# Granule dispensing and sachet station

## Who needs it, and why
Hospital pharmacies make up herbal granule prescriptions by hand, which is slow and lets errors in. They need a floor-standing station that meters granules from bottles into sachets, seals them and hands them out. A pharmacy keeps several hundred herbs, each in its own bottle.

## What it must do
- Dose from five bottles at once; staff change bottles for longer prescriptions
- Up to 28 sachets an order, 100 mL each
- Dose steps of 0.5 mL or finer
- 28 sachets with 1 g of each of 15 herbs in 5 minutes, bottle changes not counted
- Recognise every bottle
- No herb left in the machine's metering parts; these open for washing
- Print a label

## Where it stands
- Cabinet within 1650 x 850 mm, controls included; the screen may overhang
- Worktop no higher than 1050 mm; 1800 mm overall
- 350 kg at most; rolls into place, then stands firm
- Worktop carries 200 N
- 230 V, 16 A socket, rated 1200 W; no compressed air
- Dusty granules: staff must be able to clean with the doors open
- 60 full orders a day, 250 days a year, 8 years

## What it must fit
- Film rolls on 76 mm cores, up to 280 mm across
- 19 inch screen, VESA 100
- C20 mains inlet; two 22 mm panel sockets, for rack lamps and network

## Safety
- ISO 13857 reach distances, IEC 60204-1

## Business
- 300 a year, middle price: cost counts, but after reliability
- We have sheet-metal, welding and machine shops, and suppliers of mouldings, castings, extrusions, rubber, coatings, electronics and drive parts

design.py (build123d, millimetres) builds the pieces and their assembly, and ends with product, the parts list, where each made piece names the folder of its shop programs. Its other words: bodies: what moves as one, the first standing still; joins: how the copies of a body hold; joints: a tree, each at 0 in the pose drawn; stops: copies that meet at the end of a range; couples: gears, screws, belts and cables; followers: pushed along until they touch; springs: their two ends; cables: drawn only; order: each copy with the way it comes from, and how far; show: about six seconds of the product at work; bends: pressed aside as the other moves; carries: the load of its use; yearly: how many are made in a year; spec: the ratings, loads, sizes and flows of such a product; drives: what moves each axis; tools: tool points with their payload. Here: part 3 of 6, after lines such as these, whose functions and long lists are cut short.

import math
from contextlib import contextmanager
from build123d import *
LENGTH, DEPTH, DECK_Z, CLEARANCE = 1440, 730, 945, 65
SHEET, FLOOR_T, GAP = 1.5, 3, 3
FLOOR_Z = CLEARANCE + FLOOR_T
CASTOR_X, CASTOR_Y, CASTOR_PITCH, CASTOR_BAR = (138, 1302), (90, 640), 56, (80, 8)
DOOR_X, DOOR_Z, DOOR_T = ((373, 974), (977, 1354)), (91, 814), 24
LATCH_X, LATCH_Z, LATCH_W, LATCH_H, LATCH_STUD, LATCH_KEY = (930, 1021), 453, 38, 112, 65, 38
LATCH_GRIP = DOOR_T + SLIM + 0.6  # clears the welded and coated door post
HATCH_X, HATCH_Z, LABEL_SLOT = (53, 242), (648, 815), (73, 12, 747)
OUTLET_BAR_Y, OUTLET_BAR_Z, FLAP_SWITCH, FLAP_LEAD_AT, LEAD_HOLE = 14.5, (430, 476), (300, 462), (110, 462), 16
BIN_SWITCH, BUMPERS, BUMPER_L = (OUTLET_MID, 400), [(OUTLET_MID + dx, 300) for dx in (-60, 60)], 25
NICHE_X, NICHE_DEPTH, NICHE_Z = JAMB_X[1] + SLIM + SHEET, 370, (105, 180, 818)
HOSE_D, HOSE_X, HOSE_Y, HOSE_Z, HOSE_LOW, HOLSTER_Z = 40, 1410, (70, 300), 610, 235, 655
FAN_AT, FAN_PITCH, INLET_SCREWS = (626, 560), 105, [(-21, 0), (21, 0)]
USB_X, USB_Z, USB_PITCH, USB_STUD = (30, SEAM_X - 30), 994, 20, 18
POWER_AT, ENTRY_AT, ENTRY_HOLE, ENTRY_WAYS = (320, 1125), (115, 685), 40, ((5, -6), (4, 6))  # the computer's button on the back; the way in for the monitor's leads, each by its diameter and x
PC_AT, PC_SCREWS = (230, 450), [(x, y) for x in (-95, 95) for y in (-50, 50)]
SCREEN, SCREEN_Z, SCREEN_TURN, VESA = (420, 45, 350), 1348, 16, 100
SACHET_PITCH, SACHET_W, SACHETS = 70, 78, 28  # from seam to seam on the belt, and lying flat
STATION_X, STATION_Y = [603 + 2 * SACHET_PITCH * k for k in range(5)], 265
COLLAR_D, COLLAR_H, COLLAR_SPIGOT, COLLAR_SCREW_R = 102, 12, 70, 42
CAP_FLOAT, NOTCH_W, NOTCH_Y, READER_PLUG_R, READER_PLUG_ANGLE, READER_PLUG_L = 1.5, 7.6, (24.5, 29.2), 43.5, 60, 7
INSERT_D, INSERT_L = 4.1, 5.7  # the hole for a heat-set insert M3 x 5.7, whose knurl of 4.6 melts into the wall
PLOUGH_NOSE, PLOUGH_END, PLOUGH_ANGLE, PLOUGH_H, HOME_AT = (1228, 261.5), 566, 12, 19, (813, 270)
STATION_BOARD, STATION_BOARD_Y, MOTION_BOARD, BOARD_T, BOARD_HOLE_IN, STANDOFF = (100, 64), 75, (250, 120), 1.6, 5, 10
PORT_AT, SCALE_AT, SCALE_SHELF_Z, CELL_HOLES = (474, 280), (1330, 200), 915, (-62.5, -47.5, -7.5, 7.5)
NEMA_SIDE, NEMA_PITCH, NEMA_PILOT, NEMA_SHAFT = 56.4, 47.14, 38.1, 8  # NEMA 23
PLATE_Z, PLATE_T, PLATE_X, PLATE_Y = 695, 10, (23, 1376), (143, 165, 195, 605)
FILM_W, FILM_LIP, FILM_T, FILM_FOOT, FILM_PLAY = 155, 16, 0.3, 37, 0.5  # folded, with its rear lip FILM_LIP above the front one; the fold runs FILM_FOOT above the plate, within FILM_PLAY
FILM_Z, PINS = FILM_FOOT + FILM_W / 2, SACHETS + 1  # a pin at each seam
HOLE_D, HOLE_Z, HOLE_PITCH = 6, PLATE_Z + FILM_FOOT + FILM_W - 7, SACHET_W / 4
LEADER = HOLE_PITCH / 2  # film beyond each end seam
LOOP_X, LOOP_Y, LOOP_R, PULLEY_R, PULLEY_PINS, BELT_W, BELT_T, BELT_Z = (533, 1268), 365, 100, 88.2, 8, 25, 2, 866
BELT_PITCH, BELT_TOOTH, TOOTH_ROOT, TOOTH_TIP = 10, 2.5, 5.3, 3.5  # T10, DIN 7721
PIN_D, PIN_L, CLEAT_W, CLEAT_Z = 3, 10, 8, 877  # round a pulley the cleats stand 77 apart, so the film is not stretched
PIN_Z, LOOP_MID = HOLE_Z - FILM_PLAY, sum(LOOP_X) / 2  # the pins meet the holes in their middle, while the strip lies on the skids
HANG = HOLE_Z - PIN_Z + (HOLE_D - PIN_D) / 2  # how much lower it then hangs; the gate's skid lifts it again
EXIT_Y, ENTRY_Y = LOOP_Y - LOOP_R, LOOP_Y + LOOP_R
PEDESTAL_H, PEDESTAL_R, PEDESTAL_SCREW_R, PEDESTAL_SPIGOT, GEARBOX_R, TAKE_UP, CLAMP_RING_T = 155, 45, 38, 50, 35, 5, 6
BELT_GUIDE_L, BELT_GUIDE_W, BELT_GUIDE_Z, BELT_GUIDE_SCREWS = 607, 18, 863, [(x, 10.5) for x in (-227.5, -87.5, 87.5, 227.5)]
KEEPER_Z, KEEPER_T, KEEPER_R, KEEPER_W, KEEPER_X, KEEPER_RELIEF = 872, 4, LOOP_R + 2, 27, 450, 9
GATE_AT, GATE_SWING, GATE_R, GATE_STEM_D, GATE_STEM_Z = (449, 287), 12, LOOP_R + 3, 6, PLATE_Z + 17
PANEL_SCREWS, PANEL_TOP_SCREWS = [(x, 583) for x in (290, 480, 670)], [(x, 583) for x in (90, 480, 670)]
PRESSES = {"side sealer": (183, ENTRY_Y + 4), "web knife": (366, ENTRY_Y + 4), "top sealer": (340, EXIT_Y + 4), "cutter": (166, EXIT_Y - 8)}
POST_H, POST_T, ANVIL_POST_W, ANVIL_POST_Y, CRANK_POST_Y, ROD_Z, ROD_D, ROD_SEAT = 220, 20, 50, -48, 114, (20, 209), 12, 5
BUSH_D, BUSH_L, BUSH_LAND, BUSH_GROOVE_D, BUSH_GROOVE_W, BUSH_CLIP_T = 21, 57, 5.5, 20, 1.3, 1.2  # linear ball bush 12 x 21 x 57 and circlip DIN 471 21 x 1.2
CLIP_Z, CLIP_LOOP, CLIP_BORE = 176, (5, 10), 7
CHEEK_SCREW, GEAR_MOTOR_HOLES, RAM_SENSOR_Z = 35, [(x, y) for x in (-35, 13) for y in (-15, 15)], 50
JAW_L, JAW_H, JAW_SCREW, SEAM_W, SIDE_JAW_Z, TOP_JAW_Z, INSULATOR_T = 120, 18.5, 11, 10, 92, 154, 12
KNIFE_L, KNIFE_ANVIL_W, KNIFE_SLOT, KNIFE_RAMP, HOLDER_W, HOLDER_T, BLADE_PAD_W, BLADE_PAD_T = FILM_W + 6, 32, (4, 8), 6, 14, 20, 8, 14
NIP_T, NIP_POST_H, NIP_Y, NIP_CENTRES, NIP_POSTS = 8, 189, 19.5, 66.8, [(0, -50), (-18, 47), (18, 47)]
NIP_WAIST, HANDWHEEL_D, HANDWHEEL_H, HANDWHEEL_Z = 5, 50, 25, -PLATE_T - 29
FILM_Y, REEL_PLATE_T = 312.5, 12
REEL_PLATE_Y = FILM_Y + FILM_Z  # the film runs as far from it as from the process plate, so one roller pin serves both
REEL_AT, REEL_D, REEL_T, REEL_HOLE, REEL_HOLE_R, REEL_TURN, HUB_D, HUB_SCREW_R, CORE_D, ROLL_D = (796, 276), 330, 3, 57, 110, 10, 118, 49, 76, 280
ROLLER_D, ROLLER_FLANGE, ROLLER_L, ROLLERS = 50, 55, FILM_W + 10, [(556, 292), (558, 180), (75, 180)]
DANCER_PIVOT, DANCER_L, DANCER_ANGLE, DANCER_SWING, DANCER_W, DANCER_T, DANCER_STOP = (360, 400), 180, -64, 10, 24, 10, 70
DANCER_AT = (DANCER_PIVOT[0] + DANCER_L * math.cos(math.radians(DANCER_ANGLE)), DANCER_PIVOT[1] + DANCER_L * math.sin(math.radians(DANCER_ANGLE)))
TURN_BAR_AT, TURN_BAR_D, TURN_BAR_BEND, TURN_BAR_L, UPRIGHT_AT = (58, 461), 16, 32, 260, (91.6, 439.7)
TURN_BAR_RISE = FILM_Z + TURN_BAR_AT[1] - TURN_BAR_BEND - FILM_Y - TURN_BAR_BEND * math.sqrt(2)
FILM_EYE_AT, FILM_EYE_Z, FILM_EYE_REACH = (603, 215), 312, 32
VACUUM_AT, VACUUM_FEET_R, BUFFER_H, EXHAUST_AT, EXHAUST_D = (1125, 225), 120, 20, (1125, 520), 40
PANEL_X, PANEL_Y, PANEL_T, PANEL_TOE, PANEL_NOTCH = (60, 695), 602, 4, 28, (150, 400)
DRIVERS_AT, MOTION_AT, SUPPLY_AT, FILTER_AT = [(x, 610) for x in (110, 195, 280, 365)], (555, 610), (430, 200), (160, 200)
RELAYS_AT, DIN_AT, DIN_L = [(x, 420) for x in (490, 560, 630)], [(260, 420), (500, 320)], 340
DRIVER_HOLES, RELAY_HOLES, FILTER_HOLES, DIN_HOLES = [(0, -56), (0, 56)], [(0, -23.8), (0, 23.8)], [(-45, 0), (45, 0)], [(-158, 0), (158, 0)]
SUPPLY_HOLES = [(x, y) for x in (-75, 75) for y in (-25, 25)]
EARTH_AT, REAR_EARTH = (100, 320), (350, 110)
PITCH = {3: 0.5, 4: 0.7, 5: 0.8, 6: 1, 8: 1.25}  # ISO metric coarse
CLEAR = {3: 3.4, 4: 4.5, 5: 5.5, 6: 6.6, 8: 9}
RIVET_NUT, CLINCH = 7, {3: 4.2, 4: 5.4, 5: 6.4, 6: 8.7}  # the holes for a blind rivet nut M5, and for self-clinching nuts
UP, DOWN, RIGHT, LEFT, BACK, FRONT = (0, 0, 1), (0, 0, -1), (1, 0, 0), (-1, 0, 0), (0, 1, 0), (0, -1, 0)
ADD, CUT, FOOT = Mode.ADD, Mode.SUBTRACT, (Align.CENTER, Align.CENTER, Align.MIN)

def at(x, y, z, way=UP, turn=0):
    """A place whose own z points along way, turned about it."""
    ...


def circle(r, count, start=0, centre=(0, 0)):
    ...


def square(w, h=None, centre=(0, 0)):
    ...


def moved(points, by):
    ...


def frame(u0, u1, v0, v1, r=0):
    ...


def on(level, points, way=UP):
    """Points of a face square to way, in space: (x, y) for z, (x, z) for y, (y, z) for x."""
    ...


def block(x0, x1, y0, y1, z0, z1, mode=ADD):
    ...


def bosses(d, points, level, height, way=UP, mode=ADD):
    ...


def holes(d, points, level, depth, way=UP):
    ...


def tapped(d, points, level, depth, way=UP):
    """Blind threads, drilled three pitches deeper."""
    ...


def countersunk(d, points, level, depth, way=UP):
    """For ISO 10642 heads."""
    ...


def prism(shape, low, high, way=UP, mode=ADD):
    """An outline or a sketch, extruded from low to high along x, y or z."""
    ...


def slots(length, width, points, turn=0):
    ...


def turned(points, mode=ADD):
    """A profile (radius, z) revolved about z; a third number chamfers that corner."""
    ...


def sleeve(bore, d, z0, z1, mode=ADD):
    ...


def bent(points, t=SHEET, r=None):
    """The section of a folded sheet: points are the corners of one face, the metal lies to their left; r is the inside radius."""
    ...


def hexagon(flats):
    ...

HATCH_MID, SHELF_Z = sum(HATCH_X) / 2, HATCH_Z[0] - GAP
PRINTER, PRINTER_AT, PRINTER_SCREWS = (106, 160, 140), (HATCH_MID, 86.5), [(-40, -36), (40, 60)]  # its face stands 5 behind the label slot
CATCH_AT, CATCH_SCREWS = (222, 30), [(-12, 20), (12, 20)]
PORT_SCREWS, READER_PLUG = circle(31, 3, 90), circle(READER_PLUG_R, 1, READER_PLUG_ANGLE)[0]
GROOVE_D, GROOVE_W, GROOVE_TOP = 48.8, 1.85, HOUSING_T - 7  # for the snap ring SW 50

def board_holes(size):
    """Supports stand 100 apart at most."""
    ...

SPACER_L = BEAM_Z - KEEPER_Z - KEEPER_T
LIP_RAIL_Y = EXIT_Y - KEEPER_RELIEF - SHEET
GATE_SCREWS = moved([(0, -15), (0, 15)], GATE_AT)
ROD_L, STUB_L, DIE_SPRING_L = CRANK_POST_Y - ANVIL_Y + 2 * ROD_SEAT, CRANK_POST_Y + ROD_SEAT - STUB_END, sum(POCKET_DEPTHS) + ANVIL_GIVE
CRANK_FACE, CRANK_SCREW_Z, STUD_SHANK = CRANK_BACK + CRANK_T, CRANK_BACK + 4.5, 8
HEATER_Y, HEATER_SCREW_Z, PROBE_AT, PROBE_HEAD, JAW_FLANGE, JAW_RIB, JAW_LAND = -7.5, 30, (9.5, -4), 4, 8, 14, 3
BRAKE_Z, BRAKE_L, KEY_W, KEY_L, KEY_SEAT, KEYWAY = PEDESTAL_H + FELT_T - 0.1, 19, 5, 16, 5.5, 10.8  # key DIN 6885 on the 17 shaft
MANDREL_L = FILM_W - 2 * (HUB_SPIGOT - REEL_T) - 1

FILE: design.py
def make_mandrel():
    """Fills the core between the hubs, and carries the roll while the front one is off."""
    r, bore = CORE_D / 2 - 0.1, 10.25
    with BuildPart() as part:
        turned([(bore, 0), (r, 0, 1), (r, MANDREL_L, 4), (bore, MANDREL_L)])
        holes(6, [(0, MANDREL_L / 2)], r, r, FRONT)
    return part.part


def make_reel_flange():
    with BuildPart() as part:
        sleeve(CORE_D + 0.2, REEL_D, -REEL_T, 0)
        holes(REEL_HOLE, circle(REEL_HOLE_R, 4), -REEL_T, REEL_T)
        countersunk(4, circle(HUB_SCREW_R, 3), -REEL_T, REEL_T)
    return part.part


def make_roller():
    r = ROLLER_D / 2
    with BuildPart() as part:
        turned([(9, 0, 0.4), (r, 0, 1), (r, ROLLER_L, 1), (9, ROLLER_L, 0.4)])
    return part.part


FLANGE_W = (ROLLER_L - FILM_W) / 2 - FILM_PLAY


def make_guide_roller():
    """One on each side of the turn bar: their flanges set the film's track, and then its height at the sealer."""
    r, flange = ROLLER_D / 2, ROLLER_FLANGE / 2
    with BuildPart() as part:
        turned([(9, 0, 0.4), (flange, 0, 1), (flange, ROLLER_L, 1), (9, ROLLER_L, 0.4)])
        sleeve(2 * r, 2 * flange, FLANGE_W, ROLLER_L - FLANGE_W, CUT)
    return part.part


ROLLER_Z = REEL_PLATE_Y - FILM_Y - ROLLER_L / 2


def roller_pin(foot):
    shoulder, tip = ROLLER_Z - 1, ROLLER_Z + ROLLER_L + 1.3
    with BuildPart() as part:
        turned([(0, foot), (12.5, foot, 0.5), (12.5, shoulder, 0.5), (7.98, shoulder), (7.98, tip, 0.5), (0, tip)])
        tapped(8, [(0, 0)], foot, 13)
        tapped(8, [(0, 0)], tip, 13, DOWN)
    return part.part


def make_roller_pin():
    return roller_pin(0)


def make_dancer_pin():
    return roller_pin(DANCER_T + 2 * GAP)


def make_dancer_arm():
    """Leans on the film by its roller's weight."""
    with BuildPart() as part:
        prism(slots(DANCER_L + DANCER_W, DANCER_W, [(DANCER_L / 2, 0)]), 0, DANCER_T)
        holes(8, [(0, 0)], 0, DANCER_T)
        holes(CLEAR[8], [(DANCER_L, 0)], 0, DANCER_T)
    return part.part


def make_turn_bar():
    """At 45 degrees, it turns the rising film upright."""
    r, drop = TURN_BAR_BEND, TURN_BAR_L / math.sqrt(2)
    crest = (-r - r / math.sqrt(2), TURN_BAR_RISE + r / math.sqrt(2))
    with BuildPart() as part:
        with BuildLine(Plane.YZ):
            Line((0, 0), (0, TURN_BAR_RISE))
            ThreePointArc((0, TURN_BAR_RISE), (-r, TURN_BAR_RISE + r), crest)
            Line(crest, (crest[0] - drop, crest[1] - drop))
        with BuildSketch():
            Circle(TURN_BAR_D / 2)
        sweep()
        tapped(8, [(0, 0)], 0, 16)
    return part.part


def make_sensor_post():
    with BuildPart() as part:
        block(-7.5, 7.5, -7.5, 7.5, 0, FILM_EYE_Z - FLOOR_Z + 12)
        tapped(6, [(0, 0)], 0, 16)
        holes(8, [(0, FILM_EYE_Z - FLOOR_Z)], -7.5, 15, BACK)
    return part.part


PANEL_TAPS = [p for pattern, places in ((DRIVER_HOLES, DRIVERS_AT), (RELAY_HOLES, RELAYS_AT), (FILTER_HOLES, [FILTER_AT]), (DIN_HOLES, DIN_AT)) for c in places for p in moved(pattern, c)]


def make_electrical_plate():
    top, toe = PLATE_Z - PLATE_T, PANEL_Y - PANEL_TOE
    with BuildPart() as part:
        prism(bent([(toe, FLOOR_Z), (PANEL_Y, FLOOR_Z), (PANEL_Y, top), (toe, top)], PANEL_T), *PANEL_X, RIGHT)
        block(PANEL_X[0], CASTOR_X[0] + CASTOR_BAR[0] / 2 + 6, toe, PANEL_Y, FLOOR_Z, FLOOR_Z + 16, CUT)
        block(*PANEL_NOTCH, toe, PANEL_Y, top - 16, top, CUT)  # room for the screws of the presses and the feed
        holes(4, PANEL_SCREWS, FLOOR_Z, PANEL_T)
        holes(4, PANEL_TOP_SCREWS, top, PANEL_T, DOWN)
        holes(4, [*PANEL_TAPS, EARTH_AT], PANEL_Y, PANEL_T, FRONT)
        holes(3, moved(board_holes(MOTION_BOARD), MOTION_AT), PANEL_Y, PANEL_T, FRONT)
        holes(CLEAR[4], moved(SUPPLY_HOLES, SUPPLY_AT), PANEL_Y, PANEL_T, FRONT)
    return part.part


# ---- Standard parts ----

HEADS = {"Cap screw": ("ISO4762", {3: 5.5, 4: 7, 5: 8.5, 6: 10, 8: 13}), "Button screw": ("ISO7380", {3: 5.7, 4: 7.6, 5: 9.5, 6: 10.5, 8: 14}), "Countersunk screw": ("ISO10642", {4: 8.96, 5: 11.2}), "Set screw": ("ISO4026", {})}


def key_socket(flats, top, depth):
    prism(hexagon(flats), top - depth, top, mode=CUT)


def make_screw(kind, d, length):
    r, head = d / 2, HEADS[kind][1].get(d, d) / 2
    crown, flats = {"Cap screw": ([(r, 0), (head, 0), (head, d, 0.1 * d), (0, d)], {3: 2.5, 4: 3, 5: 4, 6: 5, 8: 6}),
                    "Button screw": ([(r, 0), (head, 0), (head, 0.1 * d), (0.8 * head, 0.33 * d), (0.45 * head, 0.55 * d), (0, 0.55 * d)], {3: 2, 4: 2.5, 5: 3, 6: 4, 8: 5}),
                    "Countersunk screw": ([(r, r - head), (head, 0), (0, 0)], {4: 2.5, 5: 3}),
                    "Set screw": ([(r, 0), (0, 0)], {3: 1.5, 4: 2, 5: 2.5, 6: 3})}[kind]
    with BuildPart() as part:
        turned([(0, -length), (r, -length, 0.12 * d), *crown])
        key_socket(flats[d], crown[-1][1], 0.4 * d)
    return part.part


def make_tapping_screw():
    with BuildPart() as part:
        turned([(0, -9.5), (0.3, -9.5), (1.45, -7.2), (1.45, 0), (2.75, 0), (2.75, 2.4, 1), (0, 2.4)])
    return part.part


def make_shoulder_screw(d, length):
    thread, head, high, tip = {6: (5, 10, 4.5, 9.5), 8: (6, 13, 5.5, 11)}[d]  # ISO 7379
    with BuildPart() as part:
        turned([(0, -length - tip), (thread / 2, -length - tip, 0.5), (thread / 2, -length), (d / 2 - 0.02, -length), (d / 2 - 0.02, 0), (head / 2, 0), (head / 2, high, 0.5), (0, high)])
        key_socket(d / 2, high, 3)
    return part.part


def make_nut(d, flats, high):
    with BuildPart() as part:
        prism(hexagon(flats), 0, high)
        holes(d, [(0, 0)], 0, high)
    return part.part


def make_flange_nut():
    with BuildPart() as part:
        prism(hexagon(7), 0, 4.6)
        bosses(10, [(0, 0)], 0, 0.8)
        holes(4, [(0, 0)], 0, 4.6)
    return part.part


def make_ring(bore, d, high):
    with BuildPart() as part:
        sleeve(bore, d, 0, high)
    return part.part


def make_disc(d, high):
    with BuildPart() as part:
        bosses(d, [(0, 0)], 0, high)
    return part.part


def make_pin(d, length):
    with BuildPart() as part:
        turned([(0, 0), (d / 2, 0, 0.12 * d), (d / 2, length, 0.12 * d), (0, length)])
    return part.part


def make_stud(d, length):
    with BuildPart() as part:
        turned([(0, 0), (d / 2, 0), (d / 2, length, 0.12 * d), (0, length)])
    return part.part


def make_clinch_nut(d):
    shank, (body, high) = CLINCH[d], {3: (6.3, 1.5), 4: (7.9, 2), 5: (8.7, 2), 6: (11, 4)}[d]
    with BuildPart() as part:
        turned([(d / 2, -0.9), (shank / 2, -0.9), (shank / 2, 0), (body / 2, 0), (body / 2, high), (d / 2, high)])
    return part.part


def make_rivet_nut():
    with BuildPart() as part:
        turned([(2.5, -12), (RIVET_NUT / 2, -12, 0.4), (RIVET_NUT / 2, 0), (2.5, 0)])
    return part.part


def make_earth_lug():
    with BuildPart() as part:
        bosses(8.5, [(0, 0)], 0, 0.8)
        block(0, 7.6, -1.7, 1.7, 0, 0.8)
        block(7, 12, -2, 2, 0, 4)
        holes(4.3, [(0, 0)], 0, 0.8)
    return part.part


def make_grommet():
    """Slit to its two ways, so that it goes round leads that have their plugs on; the sheet lies under z = 0."""
    r = ENTRY_HOLE / 2
    with BuildPart() as part:
        turned([(0, -SHEET - 3), (r - 1, -SHEET - 3), (r + 0.7, -SHEET), (r, -SHEET), (r, 0), (r + 3, 0), (r + 3, 2, 0.8), (0, 2)])
        for d, x in ENTRY_WAYS:
            holes(d, [(x, 0)], 2, SHEET + 5, DOWN)
            block(x - 0.15, x + 0.15, 0, r + 3, -SHEET - 3, 2, CUT)
    return part.part


def make_thermocouple():
    with BuildPart() as part:
        prism(hexagon(7), 0, PROBE_HEAD)
        bosses(4, [(0, 0)], 0, 10, DOWN)
    return part.part


def make_flanged(bore, d, length, flange, t):
    """A bush or a bearing's outer ring, from its flange's face."""
    with BuildPart() as part:
        turned([(bore / 2, 0), (flange / 2, 0), (flange / 2, t), (d / 2, t), (d / 2, length, 0.3), (bore / 2, length)])
    return part.part


def make_circlip():
    with BuildPart() as part:  # snap ring SW 50, without lugs
        sleeve(GROOVE_D, GROOVE_D + 4.6, 0, 1.5)
        block(-2, 2, 0, 30, 0, 1.5, CUT)
    return part.part


def make_long_ball_bush():
    with BuildPart() as part:
        sleeve(ROD_D, BUSH_D, 0, BUSH_L)
        for z in (BUSH_LAND, BUSH_L - BUSH_LAND - BUSH_GROOVE_W):
            sleeve(BUSH_GROOVE_D, BUSH_D, z, z + BUSH_GROOVE_W, CUT)
    return part.part


def make_bush_circlip():
    r, width, lug, gap = BUSH_GROOVE_D / 2, 2.7, 4.1, 3.6  # DIN 471; its lugs point along y
    with BuildPart() as part:
        bosses(2 * (r + 0.8 * width), [(0, -0.2 * width)], 0, BUSH_CLIP_T)
        block(-gap / 2 - lug, gap / 2 + lug, 0, r + lug - 1, 0, BUSH_CLIP_T)
        block(-gap / 2, gap / 2, 0, r + lug, 0, BUSH_CLIP_T, CUT)
        holes(BUSH_GROOVE_D, [(0, 0)], 0, BUSH_CLIP_T)
        holes(2, [(s * (gap + lug) / 2, r + 1.3) for s in (-1, 1)], 0, BUSH_CLIP_T)
    return part.part


def make_key():
    with BuildPart() as part:
        prism(slots(KEY_L, KEY_W, [(0, 0)], 90), 0, KEY_W, RIGHT)
    return part.part


def make_lead_clip():
    """About its screw, on the ram's face."""
    with BuildPart() as part:
        block(-5, 5, -0.8, 0, -5, CLIP_LOOP[1])
        bosses(CLIP_BORE + 3, [(-CLIP_LOOP[0], CLIP_LOOP[1])], -5, 10, RIGHT)
        holes(CLIP_BORE, [(-CLIP_LOOP[0], CLIP_LOOP[1])], -5, 10, RIGHT)
        holes(4.3, [(0, 0)], 0, 0.8, FRONT)
    return part.part


def make_sheet_grommet():
    r = LEAD_HOLE / 2
    with BuildPart() as part:
        turned([(r - 2, -2), (r + 2, -2, 0.8), (r + 2, 0), (r, 0), (r, SHEET), (r + 0.7, SHEET), (r - 1, SHEET + 3), (r - 2, SHEET + 3)])
    return part.part


def make_standoff(d=3, flats=5.5, length=STANDOFF, stud=6):
    with BuildPart() as part:
        prism(hexagon(flats), 0, length)
        bosses(d, [(0, 0)], 0, stud, DOWN)
        holes(d, [(0, 0)], length, d + 4, DOWN)
    return part.part


def make_guide_rod():
    with BuildPart() as part:
        turned([(0, 0), (ROD_D / 2 - 0.01, 0, 0.5), (ROD_D / 2 - 0.01, ROD_L, 0.5), (0, ROD_L)])
        holes(6, [(0, 0)], 0, 15)
        holes(6, [(0, 0)], ROD_L, 15, DOWN)
    return part.part

def make_stub_rod():
    with BuildPart() as part:
        turned([(0, 0), (ROD_D / 2 - 0.01, 0, 0.5), (ROD_D / 2 - 0.01, STUB_L, 0.5), (0, STUB_L)])
        holes(6, [(0, 0)], STUB_L, 15, DOWN)
    return part.part


def make_cam_follower():
    with BuildPart() as part:
        turned([(0, -16), (3, -16, 0.6), (3, 0), (5.5, 0), (5.5, 1), (8, 1, 0.4), (8, 12, 0.4), (0, 12)])
        key_socket(3, 12, 3)
    return part.part


def make_thumb_screw():
    with BuildPart() as part:
        turned([(0, -16), (3, -16, 0.6), (3, 0), (7, 0, 0.5), (7, 9, 1), (0, 9)])
    return part.part


def make_clamping_lever():
    with BuildPart() as part:
        turned([(0, -25), (3, -25, 0.6), (3, 0), (6.5, 0), (7, 24, 2), (0, 24)])
        prism([(0, 13), (-62, 27, 2), (-62, 33, 2), (0, 23)], -4.5, 4.5, BACK)
    return part.part


def make_shaft_collar(bore, d, high, screw=6):
    with BuildPart() as part:
        turned([(bore / 2 + 0.03, 0), (d / 2, 0, 1), (d / 2, high, 1), (bore / 2 + 0.03, high)])
        holes(screw, [(0, high / 2)], d / 2, d / 2, FRONT)
    return part.part


def make_bumper():
    with BuildPart() as part:
        turned([(0, -10), (3, -10), (3, 0), (10, 0), (10, BUMPER_L, 1), (0, BUMPER_L)])
    return part.part


def make_buffer():
    with BuildPart() as part:
        turned([(0, -10), (3, -10), (3, 0), (12.5, 0), (12.5, BUFFER_H), (3, BUFFER_H), (3, BUFFER_H + 10), (0, BUFFER_H + 10)])
    return part.part


# ---- Motors and drive parts ----

def motor_stack(top, length):
    """A length of NEMA 23 body, with room in its corners for the screws' heads."""
    s, notch = NEMA_SIDE / 2, NEMA_PITCH / 2 - 4.8
    prism([(-notch, -s), (notch, -s), (notch, -notch, 4), (s, -notch), (s, notch), (notch, notch, 4), (notch, s), (-notch, s), (-notch, notch, 4), (-s, notch), (-s, -notch), (-notch, -notch, 4)], top - length, top)
    bosses(44, [(0, 0)], top - length, 16, DOWN)  # encoder
    block(-9, 9, -s - 6, -s, top - length + 2, top - length + 12)  # keyed plug


def make_stepper():
    with BuildPart() as part:
        prism(frame(-NEMA_SIDE / 2, NEMA_SIDE / 2, -NEMA_SIDE / 2, NEMA_SIDE / 2, 4), -5, 0)
        bosses(NEMA_PILOT, [(0, 0)], 0, 1.6)
        motor_stack(-5, 51)
        holes(5.2, square(NEMA_PITCH), -5, 5)
        holes(NEMA_SHAFT + 0.1, [(0, 0)], 1.6, 41.6, DOWN)
    return part.part


def shaft(d, low, top, flat, flat_from):
    with BuildPart() as part:
        turned([(0, low), (d / 2 - 0.005, low), (d / 2 - 0.005, top, 0.4), (0, top)])
        block(-d, d, flat, d, flat_from, top, CUT)
    return part.part


def make_stepper_shaft():
    return shaft(NEMA_SHAFT, -39.9, 21, 3.5, 6)


def make_loop_motor():
    with BuildPart() as part:
        prism(frame(-30, 30, -30, 30, 4), -8, 0)
        bosses(PEDESTAL_SPIGOT, [(0, 0)], 0, 3)
        bosses(56, [(0, 0)], -8, 46, DOWN)
        motor_stack(-54, 56)
        holes(CLEAR[5], circle(GEARBOX_R, 4, 45), -8, 8)
        holes(10.1, [(0, 0)], 3, 33, DOWN)
    return part.part


def make_loop_motor_shaft():
    return shaft(10, -29.9, 26, 4.5, 8)


def make_gear_motor():
    with BuildPart() as part:
        prism(frame(-40, 18, -20, 20, 4), -33, 0)
        bosses(13, [(0, 0)], 0, 1)
        bosses(36, [(0, -18.5)], -40, 60, LEFT)
        bosses(30, [(0, -18.5)], -100, 12, LEFT)  # encoder
        holes(4, GEAR_MOTOR_HOLES, 0, 12, DOWN)
        holes(8.1, [(0, 0)], 1, 26, DOWN)
    return part.part


def make_gear_motor_shaft():
    return shaft(8, -24.9, 35, 3, 20)


def make_gate_solenoid():
    with BuildPart() as part:
        turned([(0, -36), (20, -36, 2), (20, 0), (3.05, 0), (3.05, -25), (0, -25)])
        holes(4, moved(GATE_SCREWS, (-GATE_AT[0], -GATE_AT[1])), 0, 8, DOWN)
    return part.part


def make_gate_shaft():
    return shaft(6, -24.9, 26, 2.5, 12)


def pulley(bore, hub, hub_z, d, teeth, groove, face, flange, t, screw):
    """Hub below, flanges on both sides, a set screw toward +y; groove is its width and depth."""
    sleeve(bore, hub, *hub_z)
    z = hub_z[1]
    sleeve(bore, flange, z, z + t)
    sleeve(bore, flange, z + t + face, z + 2 * t + face)
    with BuildSketch() as rim:
        Circle(d / 2)
        Circle(bore / 2, mode=CUT)
        with PolarLocations(d / 2, teeth):
            Rectangle(2 * groove[1], groove[0], mode=CUT)
    prism(rim.sketch, z + t, z + t + face)
    holes(screw, [(0, sum(hub_z) / 2)], hub / 2, hub / 2, FRONT)


def make_loop_pulley():
    with BuildPart() as part:
        pulley(17, 44, (1, 14), 2 * PULLEY_R, 56, (4.5, 2.6), BELT_W + 1, 181, 1.5, 6)
        sleeve(17, 22, 0, 1)
        holes(42, circle(53, 6), 14, 30)
    return part.part


def make_motor_pulley():
    with BuildPart() as part:
        pulley(8, 15, (0, 7.5), 18.34, 20, (1.9, 1.28), 10.3, 23, 1.2, 3)
    return part.part


def make_nip_pulley():
    with BuildPart() as part:
        pulley(8, 24, (0, 7.5), 37.44, 40, (1.9, 1.28), 10.3, 42, 1.2, 4)
    return part.part


def belt(r1, r2, centres, back, width):
    """Round two pulleys, the first at the origin and the second along x."""
    lean = math.asin((r1 - r2) / centres)
    with BuildSketch() as band:
        for t, mode in ((back, ADD), (0, CUT)):
            a, b = [(x + (r + t) * math.sin(lean), (r + t) * math.cos(lean)) for x, r in ((0, r1), (centres, r2))]
            with BuildLine():
                Line(a, b)
                ThreePointArc(b, (centres + r2 + t, 0), (b[0], -b[1]))
                Line((b[0], -b[1]), (a[0], -a[1]))
                ThreePointArc((a[0], -a[1]), (-r1 - t, 0), a)
            make_face(mode=mode)
    prism(band.sketch, 0, width)


def make_nip_belt():
    with BuildPart() as part:
        belt(37.44 / 2, 18.34 / 2, NIP_CENTRES, 1.2, 9)
    return part.part


def pin_places():
    """The belt's pins, about the left pulley, from the front left round by the right; each one's +y points outward."""
    run, arc, places = LOOP_X[1] - LOOP_X[0], PULLEY_PINS * SACHET_PITCH / 2, []
    for k in range(PINS):
        rear, s = divmod((k + 0.5) * SACHET_PITCH, run + arc)
        place = Pos(min(s, run), 0) * Rot(0, 0, 180 + 180 * max(s - run, 0) / arc)
        places.append(Pos(run, 0) * Rot(0, 0, 180) * place if rear else place)
    return places


def make_pin_belt():
    cleat, middle, count = LOOP_R - PULLEY_R - 1.2, LOOP_MID - LOOP_X[0], BELT_GUIDE_L // BELT_PITCH
    tooth = [(-TOOTH_ROOT / 2, -PULLEY_R), (TOOTH_ROOT / 2, -PULLEY_R), (TOOTH_TIP / 2, BELT_TOOTH - PULLEY_R), (-TOOTH_TIP / 2, BELT_TOOTH - PULLEY_R)]
    with BuildPart() as part:
        belt(PULLEY_R, PULLEY_R, LOOP_X[1] - LOOP_X[0], BELT_T, BELT_W)
        with BuildSketch():
            with Locations(*[Pos(middle, 0) * Rot(0, 0, turn) for turn in (0, 180)]):
                with GridLocations(BELT_PITCH, 0, count, 1):
                    Polygon(*tooth, align=None)
        extrude(amount=BELT_W)
        with Locations(*[p * Pos(0, PULLEY_R + 1, CLEAT_Z - BELT_Z) for p in pin_places()]):
            Box(CLEAT_W, cleat, BELT_Z + BELT_W - CLEAT_Z, align=(Align.CENTER, Align.MIN, Align.MIN))
            with Locations(at(0, cleat, PIN_Z - CLEAT_Z, BACK)):
                Cylinder(PIN_D / 2, PIN_L - 4, align=FOOT)
                with Locations((0, 0, PIN_L - 4)):
                    Cone(PIN_D / 2, 0.4, 4.2, align=FOOT)
    return part.part


# ---- Film and sachets ----

def web(wheels):
    """The film's section along a start, wheels (u, v, radius; negative when it goes round clockwise) and an end."""
    sides = []
    for t in (-FILM_T / 2, FILM_T / 2):
        runs = []
        for (u0, v0, r0), (u1, v1, r1) in zip(wheels, wheels[1:]):
            a = math.atan2(v1 - v0, u1 - u0) - math.asin((r1 - r0) / math.hypot(u1 - u0, v1 - v0))
            runs.append([Vector(u + (r + t) * math.sin(a), v - (r + t) * math.cos(a)) for u, v, r in ((u0, v0, r0), (u1, v1, r1))])
        sides.append(runs)
    with BuildSketch() as sketch:
        with BuildLine():
            for runs in sides:
                for run in runs:
                    Line(*run)
                for a, b in zip(runs, runs[1:]):
                    TangentArc(a[1], b[0], tangent=a[1] - a[0])
            Line(sides[0][0][0], sides[1][0][0])
            Line(sides[0][-1][1], sides[1][-1][1])
        make_face()
    return sketch.sketch


def make_film():
    """From the roll, over the dancer and the turn bar, to the web knife."""
    r, bar, z = ROLLER_D / 2 + FILM_T, TURN_BAR_D / 2 + FILM_T, PLATE_Z + FILM_Z
    x, y0, y1, z0, z1 = TURN_BAR_AT[0], FILM_Y - FILM_W / 2, FILM_Y + FILM_W / 2, z - FILM_W / 2, z + FILM_W / 2
    with BuildPart() as part:
        prism(web([(*REEL_AT, ROLL_D / 2 + FILM_T / 2), (*ROLLERS[0], -r), (*DANCER_AT, r), (*ROLLERS[1], -r), (*ROLLERS[2], -r), (x - bar, z0, 0)]), y0, y1, BACK)
        prism([(y0, z0), (y1, z0), (y1, z1)], x - bar - FILM_T / 2, x - bar + FILM_T / 2, RIGHT)
        with BuildSketch(Plane((x, y0, z0), x_dir=RIGHT, z_dir=(0, 1, 1))):
            Circle(bar + FILM_T / 2)
            Circle(bar - FILM_T / 2, mode=CUT)
            Rectangle(4 * bar, 2 * bar, align=(Align.CENTER, Align.MIN), mode=CUT)
        extrude(amount=FILM_W * math.sqrt(2))
        prism([(y0, z0), (y1, z0), (y1, z1)], x + bar - FILM_T / 2, x + bar + FILM_T / 2, RIGHT)
        prism(web([(x + bar, y1, 0), (*UPRIGHT_AT, -r), (PRESSES["web knife"][0] - KNIFE_ANVIL_W / 2, ENTRY_Y, 0)]), z0, z1)
        holes(HOLE_D, [(PRESSES["side sealer"][0] + HOLE_PITCH * k, HOLE_Z) for k in range(-3, 9)], ENTRY_Y - 1, 2, BACK)
    return part.part


STRIP_POCKETS, BELLY, BELLY_AT_BELT, BELLY_Z = 2 * len(STATION_X) - 1, 13.5, 9.3, 835  # 68 of film over a chord of 60 rises 13.5
FOLD_Z, SEAM_TOP = PLATE_Z + FILM_FOOT - HANG, PLATE_Z + SIDE_JAW_Z + JAW_L / 2 - HANG  # as the strip hangs


def lens(half, front, rear):
    with BuildSketch() as sketch:
        with BuildLine():
            ThreePointArc((-half, 0), (0, -front), (half, 0))
            ThreePointArc((half, 0), (0, rear), (-half, 0))
        make_face()
    return sketch.sketch


def pocket():
    """Between two seams; the belt holds its rear lip in."""
    fold, half = FOLD_Z, (SACHET_PITCH - SEAM_W) / 2
    top = fold + FILM_W
    levels = ((fold + 30, BELLY, BELLY), (BELLY_Z, BELLY, BELLY), (BELT_GUIDE_Z - 2, BELLY, BELLY_AT_BELT), (top, BELLY, BELLY_AT_BELT))
    with BuildPart() as part:
        loft([Plane.XY.offset(z) * lens(half + 0.8, front, rear) for z, front, rear in ((fold, 0.6, 0.6), *levels)], ruled=True)
        loft([Plane.XY.offset(z) * lens(half - 0.1, front - 0.4, rear - 0.4) for z, front, rear in ((fold + 2, 1.2, 1.2), *levels)], ruled=True, mode=CUT)
        block(-SACHET_PITCH, SACHET_PITCH, -2 * BELLY, -FILM_T / 2, SEAM_TOP, top, CUT)
    return part.part


def lip_section(z, seam, belly):
    """The front lip from pin to pin: seam and belly say how far out it stands there."""
    half, end = (SACHET_PITCH - SEAM_W) / 2, SACHET_PITCH / 2
    with BuildSketch(Plane.XY.offset(z)) as sketch:
        with BuildLine():
            for y in (-FILM_T, FILM_T / 3):
                ThreePointArc((-half, y - seam), (0, y - belly), (half, y - seam))
            for s in (-1, 1):
                Polyline(*[(s * x, y - seam) for x, y in ((half, -FILM_T), (end, -FILM_T), (end, FILM_T / 3), (half, FILM_T / 3))])
        make_face()
    return sketch.sketch


def front_lip():
    """Above the seams it is free, and runs in front of the plough's rail."""
    out = EXIT_Y - LIP_RAIL_Y + FILM_T
    with BuildPart() as part:
        loft([lip_section(*level) for level in ((SEAM_TOP, 0, BELLY - 0.2), (KEEPER_Z - PLOUGH_H - 0.5, out, out + 2), (FOLD_Z + FILM_W - FILM_LIP - 3, out, out + 2))], ruled=True)
    return part.part


def make_sachet():
    """A strip of nine open sachets as it hangs on the front run, from its first pin."""
    fold, end = FOLD_Z, STRIP_POCKETS * SACHET_PITCH
    with BuildPart() as part:
        for x in range(0, end + 1, SACHET_PITCH):
            block(x - (SEAM_W / 2 if x else LEADER), x + (SEAM_W / 2 if x < end else LEADER), -FILM_T / 2, FILM_T / 2, fold, fold + FILM_W)
        with Locations(*[(x + SACHET_PITCH / 2, 0) for x in range(0, end, SACHET_PITCH)]):
            add(pocket())
            add(front_lip())
        holes(HOLE_D, [(SACHET_PITCH * k / 4, HOLE_Z - HANG) for k in range(4 * STRIP_POCKETS + 1)], -1, BELLY, BACK)
    return part.part


# ---- Units ----

def make_castor():
    """A levelling castor: a wheel, and a pad that is screwed down beside it."""
    with BuildPart() as part:
        prism(frame(-36, 36, -36, 36, 5), -5, 0)
        holes(CLEAR[6], square(CASTOR_PITCH), -5, 5)
        bosses(56, [(0, 0)], -5, 8, DOWN)
        prism([(-36, -13, 3), (36, -13, 3), (36, -52, 8), (-36, -52, 4)], -21, 21, BACK)
        block(-37, -4, -22, 22, -38, -25, CUT)
        bosses(30, [(-20, 0)], -37, 11)
        bosses(14, [(-20, 0)], -58, 34)
        bosses(32, [(-20, 0)], -CLEARANCE, 9)
        bosses(40, [(17, 20 - CLEARANCE)], -12, 24, BACK)
    return part.part


def make_latch():
    """Its face stands in the door's cut-out, with a flush lever and a key barrel."""
    with BuildPart() as part:
        prism(frame(-LATCH_W / 2, LATCH_W / 2, -LATCH_H / 2, LATCH_H / 2, 3), -2, SHEET, BACK)
        prism(frame(-LATCH_W / 2, LATCH_W / 2, -LATCH_STUD - 8, LATCH_STUD + 8, 3), SHEET, SHEET + 3, BACK)
        block(-15, 15, SHEET + 3, DOOR_T, -52, 52)
        prism(frame(-12, 12, -26, 50, 2), -2, 4, BACK, CUT)
        prism(frame(-9, 9, -26, 44, 2), -1.5, 4, BACK)
        holes(CLEAR[4], [(0, -LATCH_STUD), (0, LATCH_STUD)], SHEET, 3, BACK)
        holes(14.1, [(0, -LATCH_KEY)], -2, DOOR_T + 2, BACK)
    return part.part


def make_latch_cam():
    with BuildPart() as part:
        bosses(14, [(0, 0)], -2, LATCH_GRIP + 2, BACK)
        prism(slots(52, 16, [(18, 0)]), LATCH_GRIP, LATCH_GRIP + 3, BACK)
        block(-0.8, 0.8, -2, 3, -4, 4, CUT)
    return part.part


def make_catch():
    """Its magnet holds the hatch's skin."""
    with BuildPart() as part:
        block(-7.5, 7.5, 0, 44, 0, 18)
        block(-16, 16, 12, 28, 0, 2)
        bosses(9, [(0, 12)], 0, CATCH_AT[1] - SHEET, FRONT)
        holes(CLEAR[3], CATCH_SCREWS, 0, 2)
    return part.part


def make_printer():
    """A kiosk printer: its front folds down through the open hatch, and the roll drops in."""
    (w, d, h), mouth, foot = PRINTER, LABEL_SLOT[2] - SHELF_Z, DOOR_T + GAP - PRINTER_AT[1]
    with BuildPart() as part:
        prism([(foot, 0), (d / 2, 0), (d / 2, h, 12), (-d / 2, h, 4), (-d / 2, 8), (foot, 8)], -w / 2, w / 2, RIGHT)
        block(-36, 36, -d / 2, 10 - d / 2, mouth - 3, mouth + 3, CUT)
        holes(4, PRINTER_SCREWS, 0, 10)
    return part.part


# The ports for the hand hose, the deck's cup and the shoe. The first two have valves, which open only while the belt stands, with the doors shut or open.
VACUUM_PORTS, VACUUM_TOP, VALVE_Z, VALVE_H, VALVE_TAIL, VALVE_COIL, EXHAUST_Z = ((50, 75), (-64, -64), (45, -78)), 380, 368, 58, 20, 55, 410
VALVE_COIL_Z = 25


def make_vacuum_unit():
    with BuildPart() as part:
        turned([(0, 0), (134, 0), (134, 3), (105, 3), (105, 300), (112, 300), (112, 330, 6), (68, 330), (64, 440, 14), (0, 440)])
        bosses(32, VACUUM_PORTS[:2], 330, VACUUM_TOP - 330)
        bosses(19, VACUUM_PORTS[2:], 330, VACUUM_TOP - 330)  # hose tail
        bosses(EXHAUST_D, [(0, EXHAUST_Z)], 0, 100, BACK)
        holes(CLEAR[6], circle(VACUUM_FEET_R, 3, 180), 0, 3)
    return part.part


def make_hose_valve(tail, bore):
    body = VALVE_H - VALVE_TAIL
    with BuildPart() as part:
        bosses(40, [(0, 0)], 0, body)
        bosses(tail, [(0, 0)], body, VALVE_TAIL)
        bosses(24, [(0, VALVE_COIL_Z)], 0, VALVE_COIL, RIGHT)
        holes(32, [(0, 0)], 0, 14)
        holes(bore, [(0, 0)], 0, body + VALVE_TAIL)
    return part.part


def make_hand_hose():
    """About its elbow in the niche's wall: it hangs in a loop, with the nozzle on the holster."""
    span, low, cuff, wall = HOSE_Y[0] - HOSE_Y[1], HOSE_LOW - HOSE_Z, HOLSTER_Z - HOSE_Z, NICHE_X - HOSE_X
    with BuildPart() as part:
        with BuildLine(Plane.YZ):
            Line((0, 0), (0, low - span / 2))
            ThreePointArc((0, low - span / 2), (span / 2, low), (span, low - span / 2))
            Line((span, low - span / 2), (span, cuff))
        with BuildSketch():
            Circle(HOSE_D / 2)
        sweep()
        bosses(47, [(0, span)], cuff, 56)
        prism(frame(wall, 23, -23, 23, 6), -24, 24)
        bosses(32, [(0, 0)], wall, 24, LEFT)
        holes(36, [(0, span)], cuff + 56, 50, DOWN)
        holes(26, [(0, 0)], wall - 24, 50, RIGHT)
    return part.part


def make_hose_tail():
    with BuildPart() as part:
        turned([(8, -9), (10, -9, 0.5), (10, 0), (12, 0), (12, 3), (9.5, 3), (9.5, 22, 1), (8, 22)])
    return part.part


def make_load_cell():
    with BuildPart() as part:
        block(-6.35, 6.35, CELL_HOLES[0] - 5, CELL_HOLES[3] + 5, 0, 12.7)
        prism(slots(22, 9, [(sum(CELL_HOLES) / 4, 6.35)]), -7, 7, RIGHT, CUT)
        holes(4, [(0, y) for y in CELL_HOLES], 0, 12.7)
    return part.part


def make_tag_reader():
    with BuildPart() as part:
        sleeve(COLLAR_SPIGOT + 1, 98, 0, BOARD_T)
        bosses(10, [READER_PLUG], 0, READER_PLUG_L, DOWN)
        holes(CLEAR[3], circle(COLLAR_SCREW_R, 3, 90), 0, BOARD_T)
    return part.part


def make_sensor(length=35, d=8):
    with BuildPart() as part:
        turned([(0, 0), (d / 2, 0, 0.5), (d / 2, length, 0.5), (0, length)])
    return part.part


def barrel(head):
    """The front of a device for a 22 mm hole, on z = 0."""
    turned([(0, -12), (11, -12, 0.5), (11, 0), *head])


def make_stop_button():
    with BuildPart() as part:
        barrel([(14.75, 0), (14.75, 11), (9, 11), (9, 20), (20, 20), (20, 29), (17, 35), (9, 38.5), (0, 39)])
    return part.part


def make_switch_knob():
    with BuildPart() as part:
        barrel([(17, 0), (17, 7, 1.5), (0, 7)])
        prism(frame(-4, 4, -16, 16, 2), 7, 19)
    return part.part


def make_power_button():
    with BuildPart() as part:
        barrel([(12.5, 0), (12.5, 2, 0.8), (8, 2), (8, 3), (0, 3)])
    return part.part


def make_panel_socket():
    with BuildPart() as part:
        barrel([(13.5, 0), (13.5, 3), (10, 3), (10, 10), (8, 10), (8, 0), (0, 0)])
    return part.part


def make_contact_block():
    with BuildPart() as part:
        bosses(29, [(0, 0)], 0, 14)
        block(-15, 15, -19, 19, 14, 45)
        holes(22, [(0, 0)], 0, 13)
    return part.part


def make_inlet():
    with BuildPart() as part:  # IEC 60320 C20
        prism(frame(-26, 26, -16, 16, 5), 0, 3)
        prism(frame(-15.7, 15.7, -12.2, 12.2, 2), -24, 0)
        prism(frame(-14, 14, -10.5, 10.5, 2), -18, 3, mode=CUT)
        for x, y in ((-6.5, -4), (6.5, -4), (0, 4)):
            block(x - 2.5, x + 2.5, y - 1, y + 1, -18, -3)
        holes(CLEAR[3], INLET_SCREWS, 0, 3)
    return part.part


def make_usb_sockets():
    with BuildPart() as part:
        block(-18, 18, SHEET, SHEET + 2, -23, 23)
        block(-16, 16, SHEET, 24, -11, 11)
        for x in (-USB_PITCH / 2, USB_PITCH / 2):
            prism(frame(x - 3.8, x + 3.8, -8.8, 8.8, 1), 0, SHEET, BACK)
            block(x - 2.6, x + 2.6, 0, 10, -6.3, 6.3, CUT)
        holes(CLEAR[3], [(0, -USB_STUD), (0, USB_STUD)], SHEET, 2, BACK)
    return part.part


def make_speaker():
    with BuildPart() as part:
        turned([(0, 8), (26, 0), (29, 0), (29, 3), (16, 12), (16, 21), (0, 21)])
    return part.part


def make_fan():
    with BuildPart() as part:
        prism(frame(-60, 60, -60, 60, 6), 0, 25)
        holes(116, [(0, 0)], 0, 25)
        bosses(42, [(0, 0)], 1, 24)
        for k, p in enumerate(circle(39, 4, 45)):
            prism(slots(46, 5, [p], 45 + 90 * k), 22, 25)
        with Locations(*[Rot(0, 0, 360 * k / 7) * Pos(37, 0, 11) * Rot(35, 0, 0) for k in range(7)]):
            Box(38, 24, 1.2)
        holes(4, square(FAN_PITCH), 0, 25)
    return part.part


def make_computer():
    with BuildPart() as part:
        block(-102, 102, -65, 65, 0, 2)
        block(-85, 85, -75, 75, 0, 48)
        for x in range(-80, 81, 16):
            block(x - 1.5, x + 1.5, -75, 75, 48, 60)
        holes(CLEAR[3], PC_SCREWS, 0, 2)
    return part.part


def make_monitor():
    w, t, h = SCREEN
    with BuildPart() as part:
        prism(frame(-w / 2, w / 2, -h / 2, h / 2, 4), -t, 22 - t, BACK)
        prism(frame(-150, 150, -125, 125, 20), 22 - t, 0, BACK)
        prism(frame(-188, 188, -147, 154), -t, 2 - t, BACK, CUT)
        prism(frame(-195, 195, -154, 161), 2 - t, 5 - t, BACK, CUT)
        holes(4, square(VESA), 0, 9, FRONT)
    return part.part


def make_screen():
    with BuildPart() as part:
        prism(frame(-193, 193, -152, 159), 2 - SCREEN[1], 4 - SCREEN[1], BACK)
    return part.part


def make_keyboard():
    with BuildPart() as part:
        prism(frame(-144, 144, -66, 66, 10), 0, 15)
        with Locations((0, 0, 15)):
            with GridLocations(19.5, 19.5, 14, 5):
                Box(16.5, 16.5, 4, align=FOOT)
        block(-57, 57, -62, -50, 15, 19)
    return part.part


def make_mouse():
    with BuildPart() as part:
        with BuildSketch():
            Ellipse(50, 31, rotation=90)
        for z, size in ((14, 0.96), (26, 0.72), (34, 0.25)):
            with BuildSketch(Plane.XY.offset(z)):
                Ellipse(50 * size, 31 * size, rotation=90)
        loft()
    return part.part


# ---- Switchgear, each on z = 0 ----

def eared(w, h, high, pattern):
    """A case on a 3 mm base that takes its screws."""
    x, y = (max(abs(p[k]) for p in pattern) for k in (0, 1))
    block(-max(w / 2, x + 5), max(w / 2, x + 5), -max(h / 2, y + 5), max(h / 2, y + 5), 0, 3)
    block(-w / 2, w / 2, -h / 2, h / 2, 3, high)
    holes(CLEAR[4], pattern, 0, 3)


def make_driver():
    with BuildPart() as part:
        eared(70, 102, 34, DRIVER_HOLES)
        block(35, 44, -45, 45, 12, 26)  # plug-in terminals
    return part.part


def make_relay():
    with BuildPart() as part:
        eared(45, 36, 23, RELAY_HOLES)
        bosses(7, square(26, 24), 23, 2)
    return part.part


def make_filter():
    with BuildPart() as part:
        eared(76, 55, 40, FILTER_HOLES)
    return part.part


def make_supply():
    with BuildPart() as part:
        block(-112.5, 112.5, -62, 62, 0, 41)
        block(-112.5, -95.5, -60, 60, 20, 41, CUT)
        bosses(6, [(-104, 9.5 * k) for k in range(-4, 5)], 20, 4)
        holes(56, [(55, 0)], 41, 3, DOWN)
        holes(4, SUPPLY_HOLES, 0, 5)
    return part.part


def make_din_rail():
    with BuildPart() as part:  # IEC 60715, 35 x 7.5
        prism([(-17.5, 6.5), (-13.5, 6.5), (-13.5, 0), (13.5, 0), (13.5, 6.5), (17.5, 6.5), (17.5, 7.5), (12.5, 7.5), (12.5, 1), (-12.5, 1), (-12.5, 7.5), (-17.5, 7.5)], -DIN_L / 2, DIN_L / 2, RIGHT)
        holes(CLEAR[4], DIN_HOLES, 0, 1)
    return part.part


def make_module(w, h, high):
    """Switchgear whose foot clips round the rail's lips."""
    foot = [(h / 2, 4), (15.5, 4), (15.5, 6.5), (17.5, 6.5), (17.5, 7.5)]
    with BuildPart() as part:
        prism([(-h / 2, 0.65 * high), (-h / 4, 0.65 * high), (-h / 4, high), (h / 4, high), (h / 4, 0.65 * high), (h / 2, 0.65 * high), *foot, *[(-y, z) for y, z in foot[::-1]]], -w / 2, w / 2, RIGHT)
        holes(5, [(9 * (k - (w // 9 - 1) / 2), s * 0.38 * h) for k in range(w // 9) for s in (-1, 1)], 0.65 * high, 1, DOWN)
    return part.part


# ---- Pieces ----

WHITE, GREY, CREAM, SMOKED = "#e6e7e8 paint", "#4a4b4f paint", "#e6e6cf plastic", "#45424c clear"
S235, DC01, STAINLESS, ALU, TURNING, ACETAL = "mild steel S235", "steel DC01", "stainless steel 304", "aluminium 6061-T6", "free-cutting steel 11SMnPb30", "acetal (POM)"
MADE = [
    (S235, WHITE, "Floor, Sill, Side sill, Castor bar, Corner post, Jamb, Slim post, Door head, Door post, Bearer, Top rail, Top cross, Deck rib, Scale bracket, Holster, Hatch lug"),
    (DC01, WHITE, "Front panel, Left side, Right side, Niche, Niche back, Printer shelf, Printer guard, Window door, Plain door, Service door, Window retainer, Hatch, Deck, Console deck, Rear panel, "
                  "Console shell, Console left, Console right, Console back, Bin shell, Bin side"),
    (DC01, GREY, "Outlet floor, Outlet wall, Outlet roof, Outlet bar, Chute"),
    (S235, "#9aa3ab paint", "Pole, Pole foot, Vesa plate"),
    ("acrylic", SMOKED, "Window, Flap"),
    (ALU, "aluminium", "Flap bar, Pole cap, Monitor arm, Arm sleeve, Monitor head, Station housing, Station beam, Beam post, Pedestal, Jack block, Gate hub, Anvil post, Crank post, Cheek, Anvil, "
                       "Knife anvil, Blade holder, Blade clamp, Nip plate, Nip post, Nip wheel, Reel plate, Reel hub, Reel flange, Roller, Guide roller, Sensor post, Eye post, Skid, Suction shoe"),
    (STAINLESS, "stainless steel", "Strip keeper, Return keeper, Plough, Gate stem, Gate finger, Channel wall, Jaw guard, Turn bar, Spout"),
    (TURNING, "zinc steel", "Loop shaft, Crank, Drive shaft, Handwheel shaft, Spindle, Brake disc, Roller pin, Dancer pin, Pinion"),
    ("steel C45", "blackened steel", "Ram"),
    (S235, "zinc steel", "Process plate, Dancer arm, Clamp ring, Electrical plate"),
    (ACETAL, CREAM, "Collar, Scale pan, Socket, Drive cover, Cap tray, Plunger"),
    (ACETAL, "black plastic", "Suction cup, Mandrel"),
    (ACETAL, "white plastic", "Belt guide, Spill tray"),
    ("PP", CREAM, "Cap body, Tray lid, Tag holder, Tag lid"),
    ("HDPE", CREAM, "Bottle"),
    (STAINLESS, "stainless steel", "Plunger spring"),
    ("spring steel", "steel", "Ram spring, Brake spring"),
    ("brass C360", "brass", "Jaw"),
    ("tool steel O1", "ground steel", "Blade"),
    ("phenolic laminate", "#7a5230 plastic", "Insulator"),
    ("foam", "#3a3b3e foam", "Blade pad"),
    ("silicone", "#b5452f rubber", "Anvil pad"),
    ("rubber NBR", "black rubber", "Tyre"),
    ("felt", "#8d8d86 felt", "Brake felt"),
    ("FR4", "green plastic", "Station board, Motion board"),
]
PIECES = {name: {"folder": name.lower().replace(" ", "_"), "material": material, "finish": finish} for material, finish, names in MADE for name in names.split(", ")}


def thread(d, start, end, male=False, pitch=None):
    return {"male": male, "d": d, "pitch": pitch or PITCH[d], "from": list(start), "to": list(end)}


def tapped_at(d, points, level, depth, way=UP):
    return [thread(d, a, b) for a, b in zip(on(level, points, way), on(level + sum(way) * depth, points, way))]


def unit(names, sold_as, material, finish, grams, threads=(), **words):
    """A bought unit; with two names, its fixed and its moving part."""
    for k, name in enumerate(names.split(", ")):
        pick = lambda v: v[k] if isinstance(v, tuple) else v
        PIECES[name] = {"bought": sold_as, "material": pick(material), "finish": pick(finish), "grams": pick(grams), **words, **({"threads": threads} if threads and not k else {})}


PIECES.update({name: {"bought": standard} for name, standard in {
    "Tapping screw": "TAPPING 2.9x9.5", "Nut M3": "ISO4032 M3", "Nut M4": "ISO4032 M4", "Nut M6": "ISO4032 M6", "Lock nut M4": "ISO10511 M4", "Sensor nut": "ISO4035 M8x1", "Switch nut": "ISO4035 M12x1", "Stud M3": "STUD M3x10", "Stud M4": "STUD M4x12",
    "Clinch nut M3": "CLINCH M3", "Clinch nut M4": "CLINCH M4", "Clinch nut M5": "CLINCH M5", "Clinch nut M6": "CLINCH M6", "Dowel": "ISO2338 4x16", "Home pin": "ISO2338 4x10", "Stop pin": "ISO2338 6x28",
    "Shaft bearing outer": "BEARING 6003", "Shaft bearing inner": "BEARING 6003", "Crank bearing outer": "BEARING 6902", "Crank bearing inner": "BEARING 6902"}.items()})
PIECES["Rotor screw"] = {"bought": "ISO7380 M3x20", "material": "stainless steel", "finish": "stainless steel"}
BARREL = [thread(22, (0, 0, 0), (0, 0, -12), True, 1)]
for name, d, length, tip, grams in (("Door pivot", 8, 25, 11, 18), ("Hatch pivot", 8, 8, 11, 11), ("Dancer pivot", 8, 20, 11, 16), ("Flap pivot", 6, 3, 9.5, 5), ("Anvil guide", 6, 25, 9.5, 10)):
    unit(name, f"shoulder screw ISO 7379 {d} x {length}", "steel", "blackened steel", grams, [thread(d - d // 4, (0, 0, -length), (0, 0, -length - tip), True)])
unit("Pivot washer", "nylon spacer 8.2 x 16 x 3", "PA6", "white plastic", 0.5)
unit("Pivot shim", "nylon spacer 8.2 x 16 x 2.5", "PA6", "white plastic", 0.4)
unit("Rivet nut", "blind rivet nut M5, flush head, sheet 0.5-3", "steel", "zinc steel", 1.6, [thread(5, (0, 0, 0), (0, 0, -12))])
unit("Earth lug", "crimp ring terminal M4, 1.5-2.5 mm2", "copper", "tin", 0.8)
unit("Lock washer", "spring lock washer M4, DIN 127 B", "spring steel", "zinc steel", 0.2)
unit("Grommet", "split rubber cable entry for a 40 mm hole, for leads of 5 and 4, 1.5 mm wall", "rubber", "black rubber", 10, flexible=True)
unit("Sheet grommet", "push-in rubber grommet for a 16 mm hole, 16 x 12, 1.5 mm wall", "rubber", "black rubber", 1, flexible=True)
unit("Lead clip", "P-clip 7 mm, stainless with a silicone liner, for M4", "stainless steel", "stainless steel", 2)
unit("Flange nut", "serrated flange nut DIN 6923 M4", "steel", "zinc steel", 1.2, [thread(4, (0, 0, 0), (0, 0, 4.6))])
unit("Roller washer", "large washer ISO 7093 M8", "steel", "zinc steel", 6)
unit("Roller bush", "flanged bush 16 x 18 x 12", "PA6", "#d9cf9a plastic", 1.3)
unit("Socket bearing outer, Socket bearing inner", "thin section bearing 50 x 65 x 7, radial, sealed, clearance C3", "bearing steel", "steel", (32, 20))
unit("Nip bearing outer, Nip bearing inner", "flanged ball bearing F688-2RS 8 x 16 x 5", "bearing steel", "steel", (3, 1.4))
unit("Circlip", "snap ring SW 50 for a shaft, without lugs, 48.8 x 2.3 x 1.5", "spring steel", "blackened steel", 4, flexible=True)
unit("Standoff", "hexagon standoff M3 x 10, male and female", "brass", "brass", 2, [thread(3, (0, 0, 0), (0, 0, -6), True), thread(3, (0, 0, STANDOFF), (0, 0, 3))])
unit("Keeper spacer", "hexagon standoff M5 x 20, male and female", "stainless steel", "stainless steel", 8, [thread(5, (0, 0, 0), (0, 0, -7), True), thread(5, (0, 0, SPACER_L), (0, 0, SPACER_L - 9))])
unit("Guide rod", f"hardened ground shaft 12 h6 x {ROD_L}, tapped M6 at both ends", "hardened shaft steel", "chrome", 125, [thread(6, (0, 0, 0), (0, 0, 15)), thread(6, (0, 0, ROD_L), (0, 0, ROD_L - 15))])
unit("Stub rod", f"hardened ground shaft 12 h6 x {STUB_L}, tapped M6 at one end", "hardened shaft steel", "chrome", 75, [thread(6, (0, 0, STUB_L), (0, 0, STUB_L - 15))])
unit("Cap insert", "knurled heat-set insert M3 x 5.7, stainless", "stainless steel", "stainless steel", 0.4, [thread(3, (0, 0, 0), (0, 0, INSERT_L))])
unit("Ball bush", "linear ball bush 12 x 21 x 30", "steel", "steel", 42)
unit("Long ball bush", "linear ball bush 12 x 21 x 57, long, 657 N", "steel", "steel", 80)
unit("Bush circlip", "shaft circlip DIN 471 21 x 1.2, groove 20 x 1.3", "spring steel", "blackened steel", 1.4, flexible=True)
unit("Cam follower", "cam follower CF6, needle roller 16 x 11, stud 6 x 16 with M6 x 8", "bearing steel", "steel", 19, [thread(6, (0, 0, -STUD_SHANK), (0, 0, -16), True)])
unit("Die spring", "die spring ISO 10243, medium load, 16 x 32 free length, 37 N/mm", "spring steel", "#2458a6 paint", 12)
unit("Key", "parallel key DIN 6885 A 5 x 5 x 16", "steel", "steel", 3)
unit("Nip knob", "knurled knob 25 x 20, bore 8, for a set screw M4", "aluminium", "black paint", 24, [thread(4, (0, 12.5, 10), (0, 4, 10))])
unit("Handwheel", "knurled knob 50 x 25, bore 8, for a set screw M5", "aluminium", "black paint", 125, [thread(5, (0, HANDWHEEL_D / 2, HANDWHEEL_H / 2), (0, 4, HANDWHEEL_H / 2))])
unit("Thumb screw", "knurled thumb screw M6 x 16", "steel", "zinc steel", 14, [thread(6, (0, 0, 0), (0, 0, -16), True)])
unit("Clamping lever", "clamping lever 63, M6 x 25", "zinc alloy", "black paint", 60, [thread(6, (0, 0, 0), (0, 0, -25), True)])
unit("Stop collar", "shaft collar DIN 705 35 x 55 x 15", "steel", "zinc steel", 160, [thread(6, (0, 27.5, 7.5), (0, 17.5, 7.5))])
unit("Brake collar", "shaft collar DIN 705 17 x 32 x 14", "steel", "zinc steel", 60, [thread(6, (0, 16, 7), (0, 8.5, 7))])
unit("Pole bush", "plain bush 35 x 39 x 20, low-friction plastic", "POM", "#d9cf9a plastic", 6)
unit("Bumper", "rubber buffer 20 x 25, one stud M6 x 10", "rubber NR", "black rubber", 14, [thread(6, (0, 0, 0), (0, 0, -10), True)])
unit("Buffer", "rubber buffer 25 x 20, two studs M6 x 10", "rubber NR", "black rubber", 25, [thread(6, (0, 0, 0), (0, 0, -10), True), thread(6, (0, 0, BUFFER_H), (0, 0, BUFFER_H + 10), True)])
unit("Stepper, Stepper shaft", "NEMA stepper motor 23, 56 x 56, D shaft 8, 1.2 N m, 24 V 2 A, with 1000-line encoder and index", "steel", ("black paint", "ground steel"), (760, 24))
unit("Loop motor, Loop motor shaft", "closed-loop NEMA 23 stepper gear motor, 1.2 N m, 24 V 2.8 A, planetary 5:1, shaft 10", "steel", ("black paint", "ground steel"), (1550, 35))
unit("Gear motor, Gear motor shaft", "DC worm gear motor 5840 with Hall encoder, 24 V 2 A, 40 rpm, 5 N m, D shaft 8", ("zinc alloy", "steel"), ("zinc alloy", "steel"), (440, 23), tapped_at(4, GEAR_MOTOR_HOLES, 0, 12, DOWN))
unit("Gate solenoid, Gate shaft", "rotary solenoid 24 V 8 W, 12 degrees, 0.1 N m, spring return", "steel", ("zinc steel", "steel"), (230, 11), tapped_at(4, [(0, -15), (0, 15)], 0, 8, DOWN))
unit("Loop pulley", "timing pulley T10, 56 teeth, 25 mm belt, bore 17", "aluminium", "aluminium", 1280, [thread(6, (0, 22, 7.5), (0, 8.5, 7.5))])
unit("Motor pulley", "timing pulley HTD 3M, 20 teeth, 9 mm belt, bore 8", "aluminium", "aluminium", 10, [thread(3, (0, 7.5, 3.75), (0, 4, 3.75))])

unit("Nip pulley", "timing pulley HTD 3M, 40 teeth, 9 mm belt, bore 8", "aluminium", "aluminium", 42, [thread(4, (0, 12, 3.75), (0, 4, 3.75))])
unit("Nip belt", "timing belt HTD 3M, 9 wide, endless, 225 long", "rubber", "black rubber", 6, flexible=True)
unit("Pin belt", "timing belt T10, 25 wide, 2030 long, with a pin lock and 29 cleats with a tapered pin each, one of them steel for the home sensor", "TPU", "#d8d2b8 rubber", 290, flexible=True)
unit("Heater", "cartridge heater 8 x 80, 230 V 200 W, with thermal fuse", "stainless steel", "stainless steel", 24)
unit("Thermocouple", "screw-in thermocouple type K, M4 x 10", "stainless steel", "stainless steel", 2, [thread(4, (0, 0, 0), (0, 0, -10), True)])
unit("Film roll", "roll of folded heat-seal film, 155 wide, with a perforated lip, on a 76 core", "PET", "#cfd2d6 plastic", 9800, prop=True)
unit("Film", "folded heat-seal film, 155 wide, with a perforated lip", "PET", "#cfd2d6 plastic", 60, prop=True, flexible=True)
unit("Sachet", "strip of nine open sachets 78 x 155, 100 mL each, of the same film", "PET", "#d9c9a0 plastic", 50, prop=True, flexible=True)
unit("Tag", "RFID tag 13.56 MHz, disc 20 x 1.5", "PVC", "white plastic", 0.6)
unit("Castor", "levelling castor, plate 72 x 72, 65 high, 150 kg", "aluminium", "black paint", 560)
unit("Latch, Latch cam", "flush quarter-turn panel latch 38 x 112, with key", "zinc alloy", "#b4b9bd paint", (210, 60))
unit("Catch", "push-to-open magnetic catch 44 x 15, 1.5 kg, 12 mm throw", "ABS", "white plastic", 14)
unit("Printer", "front-loading thermal label printer 60 mm, 24 V 40 W, USB", "ABS", "#2c2d30 plastic", 1300, tapped_at(4, PRINTER_SCREWS, 0, 10))
